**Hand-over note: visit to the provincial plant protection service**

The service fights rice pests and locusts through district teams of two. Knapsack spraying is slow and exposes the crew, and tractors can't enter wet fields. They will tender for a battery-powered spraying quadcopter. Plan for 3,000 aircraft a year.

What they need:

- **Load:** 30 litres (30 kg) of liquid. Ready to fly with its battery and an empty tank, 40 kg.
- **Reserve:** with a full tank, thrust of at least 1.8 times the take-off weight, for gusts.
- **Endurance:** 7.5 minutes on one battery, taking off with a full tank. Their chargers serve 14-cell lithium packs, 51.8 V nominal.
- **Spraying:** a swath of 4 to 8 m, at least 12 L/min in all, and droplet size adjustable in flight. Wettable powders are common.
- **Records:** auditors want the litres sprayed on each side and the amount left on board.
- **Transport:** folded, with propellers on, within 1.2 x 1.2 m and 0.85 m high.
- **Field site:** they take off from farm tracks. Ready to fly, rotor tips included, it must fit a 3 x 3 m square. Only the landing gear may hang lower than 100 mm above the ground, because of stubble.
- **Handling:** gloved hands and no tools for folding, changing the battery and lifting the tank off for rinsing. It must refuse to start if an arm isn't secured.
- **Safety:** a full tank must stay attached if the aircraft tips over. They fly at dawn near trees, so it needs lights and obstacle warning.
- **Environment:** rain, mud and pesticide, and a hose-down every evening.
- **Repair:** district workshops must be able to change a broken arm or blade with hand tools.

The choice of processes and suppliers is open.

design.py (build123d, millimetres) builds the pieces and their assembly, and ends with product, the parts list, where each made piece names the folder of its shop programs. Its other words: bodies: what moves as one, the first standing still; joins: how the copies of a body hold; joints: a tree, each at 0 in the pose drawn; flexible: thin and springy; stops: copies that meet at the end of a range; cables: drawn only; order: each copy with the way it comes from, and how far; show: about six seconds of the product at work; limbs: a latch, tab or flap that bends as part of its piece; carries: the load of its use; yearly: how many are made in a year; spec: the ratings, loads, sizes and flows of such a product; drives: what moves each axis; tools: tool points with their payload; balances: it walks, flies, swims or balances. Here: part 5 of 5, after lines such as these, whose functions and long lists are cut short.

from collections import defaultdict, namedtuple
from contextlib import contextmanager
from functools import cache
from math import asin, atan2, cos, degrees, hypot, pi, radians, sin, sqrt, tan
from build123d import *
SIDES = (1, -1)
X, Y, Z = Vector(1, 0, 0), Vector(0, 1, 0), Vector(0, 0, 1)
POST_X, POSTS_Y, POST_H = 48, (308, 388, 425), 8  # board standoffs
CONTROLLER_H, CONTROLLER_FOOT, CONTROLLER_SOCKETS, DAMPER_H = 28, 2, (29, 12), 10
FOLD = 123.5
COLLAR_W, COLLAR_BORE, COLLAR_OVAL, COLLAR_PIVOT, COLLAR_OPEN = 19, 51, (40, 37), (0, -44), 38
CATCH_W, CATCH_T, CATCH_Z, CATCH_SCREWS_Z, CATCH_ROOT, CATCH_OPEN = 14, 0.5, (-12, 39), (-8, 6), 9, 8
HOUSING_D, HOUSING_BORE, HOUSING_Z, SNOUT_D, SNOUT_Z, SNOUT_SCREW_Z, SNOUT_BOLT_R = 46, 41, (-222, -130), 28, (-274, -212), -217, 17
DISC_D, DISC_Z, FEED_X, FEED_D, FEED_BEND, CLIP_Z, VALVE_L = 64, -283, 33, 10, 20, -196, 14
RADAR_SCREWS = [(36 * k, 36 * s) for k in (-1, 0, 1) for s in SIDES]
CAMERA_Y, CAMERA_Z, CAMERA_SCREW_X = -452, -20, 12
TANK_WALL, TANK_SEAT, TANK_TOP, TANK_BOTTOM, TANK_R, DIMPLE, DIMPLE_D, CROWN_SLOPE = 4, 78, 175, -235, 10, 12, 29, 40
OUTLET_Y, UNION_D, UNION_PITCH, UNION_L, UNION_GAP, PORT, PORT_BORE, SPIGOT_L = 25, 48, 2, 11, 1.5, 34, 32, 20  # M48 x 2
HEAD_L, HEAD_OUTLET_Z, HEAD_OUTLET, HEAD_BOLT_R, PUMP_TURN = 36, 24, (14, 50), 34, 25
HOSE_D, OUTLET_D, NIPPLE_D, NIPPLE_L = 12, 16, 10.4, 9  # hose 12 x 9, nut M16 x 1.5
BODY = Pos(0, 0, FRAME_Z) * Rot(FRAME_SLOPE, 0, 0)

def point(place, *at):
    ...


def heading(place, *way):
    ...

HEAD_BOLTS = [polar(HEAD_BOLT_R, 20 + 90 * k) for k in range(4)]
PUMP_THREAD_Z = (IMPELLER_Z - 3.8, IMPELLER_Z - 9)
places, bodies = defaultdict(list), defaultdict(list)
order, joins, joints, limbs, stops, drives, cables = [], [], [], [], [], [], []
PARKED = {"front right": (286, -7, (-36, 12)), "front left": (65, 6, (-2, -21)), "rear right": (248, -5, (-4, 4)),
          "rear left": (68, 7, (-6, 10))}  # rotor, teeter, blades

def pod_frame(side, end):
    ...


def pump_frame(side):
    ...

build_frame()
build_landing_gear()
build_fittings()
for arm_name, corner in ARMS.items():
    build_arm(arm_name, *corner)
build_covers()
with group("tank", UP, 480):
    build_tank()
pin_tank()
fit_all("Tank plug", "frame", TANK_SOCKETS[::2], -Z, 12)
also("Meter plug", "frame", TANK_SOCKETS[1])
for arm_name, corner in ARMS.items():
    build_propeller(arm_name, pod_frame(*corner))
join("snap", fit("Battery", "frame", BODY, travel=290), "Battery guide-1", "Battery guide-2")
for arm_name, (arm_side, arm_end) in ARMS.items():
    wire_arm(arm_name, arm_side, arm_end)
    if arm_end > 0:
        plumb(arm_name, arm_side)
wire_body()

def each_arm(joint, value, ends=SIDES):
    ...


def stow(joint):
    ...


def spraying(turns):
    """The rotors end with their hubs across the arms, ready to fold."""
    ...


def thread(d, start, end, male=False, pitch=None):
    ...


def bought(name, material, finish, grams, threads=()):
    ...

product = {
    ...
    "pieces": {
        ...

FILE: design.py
        "Arm sensor": bought("potted all-metal inductive proximity switch 12 V, 8 mm range", "PBT", "black plastic", 6),
        "Latch sensor": bought("potted dual all-metal inductive proximity switch 12 V, 4 mm range", "PBT", "black plastic", 8),
        "Anvil": bought("crowned rest button 7 x 2, shank 3, hardened stainless", "stainless steel 420", "stainless steel", 0.9),
        "Power potting": bought("potting compound, two-part, flame retardant", "polyurethane rubber", "black rubber", 160),
        "Carrier potting": bought("potting compound, two-part, heat conducting", "polyurethane rubber", "black rubber", 150),
        "Nozzle socket": bought("circular connector M12 L, power socket with 4 solder pins, 63 V 16 A, IP67", "PA6", "black plastic", 8),
        "Tank socket": bought("circular connector M12 A, panel socket, 4 pins, 250 V 4 A, IP67", "brass", "nickel", 12, [thread(12, (0, 0, 0), Z * -14, True)]),
        "Tank plug": bought("circular connector M12 A, cable plug, 4 pins, 250 V 4 A, IP67", "PA6", "black plastic", 14, [thread(12, Z * -6, Z * -14)]),
        "Meter socket": bought("circular connector M12 B, panel socket, 4 pins, 250 V 4 A, IP67", "brass", "nickel", 12, [thread(12, (0, 0, 0), Z * -14, True)]),
        "Meter plug": bought("circular connector M12 B, cable plug, 4 pins, 250 V 4 A, IP67", "PA6", "black plastic", 14, [thread(12, Z * -6, Z * -14)]),
        "Damper": bought("rubber bobbin mount 10 x 10, M3 male to female", "rubber NR", "black rubber", 2,
                         [thread(3, (0, 0, 0), Z * -5, True), thread(3, Z * DAMPER_H, Z * (DAMPER_H - 5))]),
        "Mount washer": bought("large washer M5, ISO 7093", "stainless steel", "stainless steel", 1.5),
        "Union ring": bought("spiral retaining ring for a 40 mm shaft, groove 37.5 x 1.85", "stainless spring steel", "stainless steel", 4.5),
        "Blade washer": bought("nylon thrust washer 8.4 x 28 x 1.6", "pa66", "black plastic", 1),
        "Shoulder screw 8x35": bought("shoulder screw 8 x 35, M6, ISO 7379, 12.9, zinc flake coated", "alloy steel 12.9", "zinc steel", 21,
                                      [thread(6, Z * -37.6, Z * -46, True)]),
        "Beam grommet": bought("open rubber grommet for a 36 mm hole in a 4 mm wall", "rubber EPDM", "black rubber", 2.6),
        "Member grommet": bought("open rubber grommet for a 26 mm hole in a 4 mm wall", "rubber EPDM", "black rubber", 1.9),
        "Lamp": bought("LED work lamp, 10 lenses, 12 to 80 V 10 W, IP67", "aluminium", "black anodised", 95),
        "Lamp reflector": bought("LED work lamp, 10 lenses, 12 to 80 V 10 W, IP67", "aluminium", "#555c70 paint", 6),
        "Lamp lenses": bought("LED work lamp, 10 lenses, 12 to 80 V 10 W, IP67", "PC", "white plastic", 8),
        "Radar": bought("obstacle and height radar 12 to 80 V 8 W", "ABS", "black plastic", 420,
                        [thread(4, (x, y, 0), (x, y, -10)) for x, y in RADAR_SCREWS]),
        "Load cell": bought("weighing module 30 kg with CAN, IP67", "aluminium", "#30343a paint", 130),
        "Tank pin": bought("ball lock pin 6 x 50, stainless, black T handle and button, 16 kN double shear", "stainless steel 304", "blackened steel", 19.9),
        "Tank pin button": bought("ball lock pin 6 x 50, stainless, black T handle and button, 16 kN double shear", "aluminium", "black anodised", 0.42),
        "Tank pin washer": bought("large washer M6, ISO 7093", "stainless steel", "stainless steel", 3),
        "Cable clamp": bought("nylon flat cable clamp 42 x 10, one M3 screw", "pa66", "black plastic", 1.5),
        "Standoff": bought("brass board pillar, M3 male to female, 8 high", "brass", "brass", 1.8,
                           [thread(3, Z * -0.75, Z * -6, True), thread(3, Z * POST_H, Z * 2)]),
        "Battery connector": bought("12-blade battery connector with guide pins, 100 V 400 A, 600 A for 30 s", "brass", "brass", 85),
        "Power socket": bought("keyed round two-pole power socket 100 V 150 A, IP67", "PA6", "#e8a020 plastic", 14),
        "Flight controller": bought("flight controller module with RTK, receiver and two CAN buses, 12 V 6 W, IP67", "aluminium", "black anodised", 190),
        "Front right arm tube": bought("carbon fibre tube 40 x 36 with an inner glass ply, cut and drilled", "carbon fibre", "#202226 plastic", 240),
        "Grooved pin": bought("grooved pin 3 x 5, round head, stainless, ISO 8746", "stainless steel", "stainless steel", 0.5),
        "Bore circlip": bought("bore circlip DIN 472 32 x 1.2, groove 33.7 x 1.3", "spring steel", "blackened spring steel", 2.3),
        "Stator core": bought("frameless outrunner motor set 11115, 36 slots 42 poles, 95 rpm/V, 52 V 7350 W peak", "electrical steel",
                              "dark grey steel", 430),
        "Stator winding": bought("frameless outrunner motor set 11115, 36 slots 42 poles, 95 rpm/V, 52 V 7350 W peak", "copper", "copper", 260),
        "Magnet ring": bought("frameless outrunner motor set 11115, 36 slots 42 poles, 95 rpm/V, 52 V 7350 W peak", "neodymium", "nickel", 85),
        "Shaft washer": bought("large washer M6, ISO 7093", "stainless steel", "stainless steel", 3),
        "Controller module": bought("potted sensorless motor controller module with CAN for 14 cells, 100 V transistors, 150 A peak", "FR4", "green plastic", 120),
        "Shoulder screw 8x30": bought("shoulder screw 8 x 30, M6, ISO 7379, 12.9, zinc flake coated", "alloy steel 12.9", "blackened steel", 19,
                                      [thread(6, Z * -32.6, Z * -41, True)]),
        "Front left arm tube": bought("carbon fibre tube 40 x 36 with an inner glass ply, cut and drilled", "carbon fibre", "#202226 plastic", 240),
        "Rear right arm tube": bought("carbon fibre tube 40 x 36 with an inner glass ply, cut and drilled", "carbon fibre", "#202226 plastic", 240),
        "Whip antenna": bought("2.4 GHz whip antenna with clip for 40 mm tube", "ABS", "black plastic", 30),
        "Nozzle motor": bought("sealed brushless nozzle motor 40 x 48 with driver, 52 V 500 W", "aluminium", "black anodised", 200,
                               [thread(3, (s * SNOUT_BOLT_R, 0, SNOUT_Z[1]), (s * SNOUT_BOLT_R, 0, SNOUT_Z[1] + 9)) for s in SIDES]),
        "Nozzle motor shaft": bought("sealed brushless nozzle motor 40 x 48 with driver, 52 V 500 W", "stainless steel", "stainless steel", 38,
                                     [thread(4, Z * (DISC_Z + 2.5), Z * (DISC_Z + 13))]),
        "Anti-drip valve": bought("check valve, 12 mm push-in to M10 x 1 with its seal, opens at 0.2 bar", "acetal", "black plastic", 18,
                                  [thread(FEED_D, Z * -FEED_D, (0, 0, 0), pitch=1)]),
        "Rear left arm tube": bought("carbon fibre tube 40 x 36 with an inner glass ply, cut and drilled", "carbon fibre", "#202226 plastic", 240),
        "Camera": bought("sealed camera module 12 to 80 V 2 W", "ABS", "black plastic", 45,
                         [thread(3, X * s * CAMERA_SCREW_X, (s * CAMERA_SCREW_X, 0, -7)) for s in SIDES]),
        "Position antenna": bought("helical RTK antenna, M8 stud", "ABS", "black plastic", 30, [thread(8, (0, 0, 0), Z * -10, True)]),
        "Sealed rivet nut": bought("closed-end rivet nut M4 with a seal under its head, for walls of 3 to 5 mm", "stainless steel", "stainless steel",
                                   2, [thread(4, Z, Z * -11)]),
        "Fill screen": bought("mesh fill strainer 62 x 80", "stainless steel", "stainless steel", 25),
        "Umbrella valve": bought("umbrella air valve 9.4 mm", "rubber FKM", "#d8322c plastic", 0.2),
        "Lid pin": bought("knurled hinge pin 3 x 50", "stainless steel", "stainless steel", 2.8),
        "Buckle pin": bought("knurled hinge pin 3 x 40", "stainless steel", "stainless steel", 2.2),
        "Flow meter": bought("two-channel ultrasonic flow meter, 10 L/min, 12 V", "PP", "#2c3138 plastic", 190),
        "Outlet filter": bought("mesh filter cartridge 22 x 86, 50 mesh", "stainless steel", "stainless steel", 18),
        "Pump motor": bought("brushless pump motor with driver and shaft seal, 52 V 30 W", "aluminium", "black anodised", 280,
                             [thread(4, at, at + Z * 7.5) for at in HEAD_BOLTS]),
        "Pump motor shaft": bought("brushless pump motor with driver and shaft seal, 52 V 30 W", "stainless steel", "stainless steel", 8,
                                   [thread(3, Z * PUMP_THREAD_Z[0], Z * PUMP_THREAD_Z[1], True)]),
        "Hose nut": bought("hose compression nut M16 x 1.5 for 12 x 9 hose", "PP", "black plastic", 3, [thread(OUTLET_D, Z * -8, Z * 2, pitch=1.5)]),
        "Shoulder screw 8x25": bought("shoulder screw 8 x 25, M6, ISO 7379, 12.9, zinc flake coated", "alloy steel 12.9", "zinc steel", 17,
                                      [thread(6, Z * -27.6, Z * -36, True)]),
        "Battery": bought("lithium battery pack 14S 51.8 V 30 Ah with detents, soft-start switch, fuse, protection board and thermistor", "ABS",
                          "#8d97a6 plastic", 10200),
        "Cap screw M6x12": {"bought": "ISO4762 M6x12", "material": "stainless steel", "finish": "stainless steel"},
        "Cap screw M6x25": {"bought": "ISO4762 M6x25", "material": "stainless steel", "finish": "stainless steel"},
        "Button screw M4x8": {"bought": "ISO7380 M4x8", "material": "stainless steel", "finish": "stainless steel"},
        "Dowel": {"bought": "ISO2338 4x10", "material": "stainless steel", "finish": "stainless steel"},
        "Button screw M3x10": {"bought": "ISO7380 M3x10", "material": "stainless steel", "finish": "stainless steel"},
        "Cap screw M6x75": {"bought": "ISO4762 M6x75", "material": "stainless steel", "finish": "stainless steel"},
        "Lock nut M6": {"bought": "ISO7040 M6", "material": "stainless steel", "finish": "stainless steel"},
        "Cap screw M5x45": {"bought": "ISO4762 M5x45", "material": "stainless steel", "finish": "stainless steel"},
        "Lock nut M5": {"bought": "ISO7040 M5", "material": "stainless steel", "finish": "stainless steel"},
        "Cap screw M4x45": {"bought": "ISO4762 M4x45", "material": "stainless steel", "finish": "stainless steel"},
        "Lock nut M4": {"bought": "ISO10511 M4", "material": "stainless steel", "finish": "stainless steel"},
        "Cap screw M4x20": {"bought": "ISO4762 M4x20", "material": "stainless steel", "finish": "stainless steel"},
        "Cap screw M3x14": {"bought": "ISO4762 M3x14", "material": "stainless steel", "finish": "stainless steel"},
        "Lock nut M3": {"bought": "ISO10511 M3", "material": "stainless steel", "finish": "stainless steel"},
        "Cap screw M4x40": {"bought": "ISO4762 M4x40", "material": "stainless steel", "finish": "stainless steel"},
        "Cap screw M4x10": {"bought": "ISO4762 M4x10", "material": "stainless steel", "finish": "stainless steel"},
        "Lug screw, thread lock": {"bought": "ISO4762 M4x10", "material": "stainless steel", "finish": "stainless steel"},
        "Cap screw M4x35": {"bought": "ISO4762 M4x35", "material": "stainless steel", "finish": "stainless steel"},
        "Button screw M3x6": {"bought": "ISO7380 M3x6", "material": "stainless steel", "finish": "stainless steel"},
        "Button screw M3x8": {"bought": "ISO7380 M3x8", "material": "stainless steel", "finish": "stainless steel"},
        "Motor bearing outer ring": {"bought": "BEARING 6002"},
        "Motor bearing inner ring": {"bought": "BEARING 6002"},
        "Tapping screw 3.5x16": {"bought": "TAPPING 3.5x16", "material": "stainless steel", "finish": "stainless steel"},
        "Tapping screw 2.9x13": {"bought": "TAPPING 2.9x13", "material": "stainless steel", "finish": "stainless steel"},
        "Cap screw M4x12": {"bought": "ISO4762 M4x12", "material": "stainless steel", "finish": "stainless steel"},
        "E-clip": {"bought": "DIN6799 6", "material": "stainless steel", "finish": "stainless steel"},
        "Nylon washer": {"bought": "NYLON M8"},
        "Wave washer": {"bought": "DIN137 M8", "material": "stainless steel", "finish": "stainless steel"},
        "Set screw": {"bought": "ISO4026 M5x10", "material": "alloy steel 45H", "finish": "zinc steel"},
        "Cap screw M5x90": {"bought": "ISO4762 M5x90", "material": "stainless steel", "finish": "stainless steel"},
        "Cap screw M3x20": {"bought": "ISO4762 M3x20", "material": "stainless steel", "finish": "stainless steel"},
        "Nozzle bearing outer ring": {"bought": "BEARING 688"},
        "Nozzle bearing inner ring": {"bought": "BEARING 688"},
        "Tapping screw 2.9x9.5": {"bought": "TAPPING 2.9x9.5", "material": "stainless steel", "finish": "stainless steel"},
        "Thin nut": {"bought": "ISO4035 M8", "material": "stainless steel", "finish": "stainless steel"},
        "Tapping screw 2.2x9.5": {"bought": "TAPPING 2.2x9.5", "material": "stainless steel", "finish": "stainless steel"},
        "Union seal": {"bought": "ORING 35x2", "material": "rubber FKM"},
        "Pump seal": {"bought": "ORING 48x2", "material": "rubber FKM"},
        "Washer M6": {"bought": "ISO7089 M6", "material": "stainless steel", "finish": "stainless steel"},
    },
    "bodies": bodies,
    # Screws into metal that have no lock nut get medium threadlocker. The tank drops in and rests on its load cells, whose buttons stand 12 deep
    # in its steep sockets. Two ball lock pins through its lugs and the side beams keep it on them, and touch it only when it lifts.
    "joins": joins,
    "joints": joints,
    "limbs": limbs,
    "stops": stops,
    "drives": drives,
    # 51.8 V rail (58.8 V full): the 14-cell pack, with its own fuse and soft start, through the blade connector to the distribution board;
    #   190 A in loaded hover, 590 A with everything at its peak. A suppressor clamps it under the 100 V of transistors and converters.
    #   Four outer sockets: two 6 mm leads (8 mm2) each to a motor controller (43 A hover, 142 A peak), three of the same on to its stator.
    #   Middle socket, fused 40 A: two 4 mm leads to the carrier board, where each nozzle motor (10 A) is fused 15 A and each pump (0.6 A) 2 A.
    #   Small plugs, fused 2 A: radar, camera and both lamps (0.6 A together).
    # Two 12 V rails, each from its own fuse and 1 A converter on the carrier board. The first feeds the flight controller alone. The second
    #   backs it up through a diode, and feeds flow meter, load cells and arm switches, each lead through its own 0.1 A resettable fuse.
    #   The meter's plug at the tank is B-coded and the pumps' are A-coded, so that it can't be put on the 51.8 V rail.
    # Signals: one CAN bus to the four motor controllers; a second to pumps, nozzles, meter and load cells, in their four-core leads.
    #   Each arm's two switches (arm open; collar and lever shut) lie in series on an input of their own, and block arming.
    #   Data leads from radar and camera, and coaxial leads from the four antennas, go to the flight controller. All plugs lock and are sealed.
    # There are no brakes, encoders or stop button: the remote cuts the motors, and pulling the pack isolates everything.
    "cables": cables,
    "order": order,
    "tools": [{"on": "Tank-1", "at": point(BODY, 0, 35, 0), "payload_kg": 30}],
    "carries": [{"on": ["Tank-1"], "newtons": 300}],
    "balances": True,
    "show": [
        {"move": {**stow("teeter"), **each_arm("blade 1", lambda name: -PARKED[name][2][0]),
                  **each_arm("blade 2", lambda name: -PARKED[name][2][1])}, "seconds": 0.6},
        {"move": spraying(5), "seconds": 3, "steady": True},
        {"move": each_arm("catch", CATCH_OPEN), "seconds": 0.2},
        {"move": {**stow("blade 1"), **stow("blade 2"), **each_arm("latch", 60)}, "seconds": 0.7},
        {"move": {**each_arm("lock", COLLAR_OPEN), **each_arm("catch", 0)}, "seconds": 0.2},
        *[{"move": each_arm("arm", FOLD, [end]), "seconds": 1} for end in (-1, 1)],
    ],
    "spec": {
        "grams": 40000,
        "size": [None, None, 752],
        "volts": 51.8,
        "watts": 9900,
        "run_hours": 0.125,
        "loads": [{"on": "Motor base-1", "newtons": 350, "way": heading(pod_frame(1, -1), Z)}],
        "flows": [{"of": "water", "bar": 1, "in": point(BODY, 0, OUTLET_Y, TANK_BOTTOM - 4),
                   "out": point(pump_frame(s), HEAD_OUTLET[0], HEAD_OUTLET[1] - 2, HEAD_OUTLET_Z), "bore": 4}
                  for s in SIDES],
    },
}
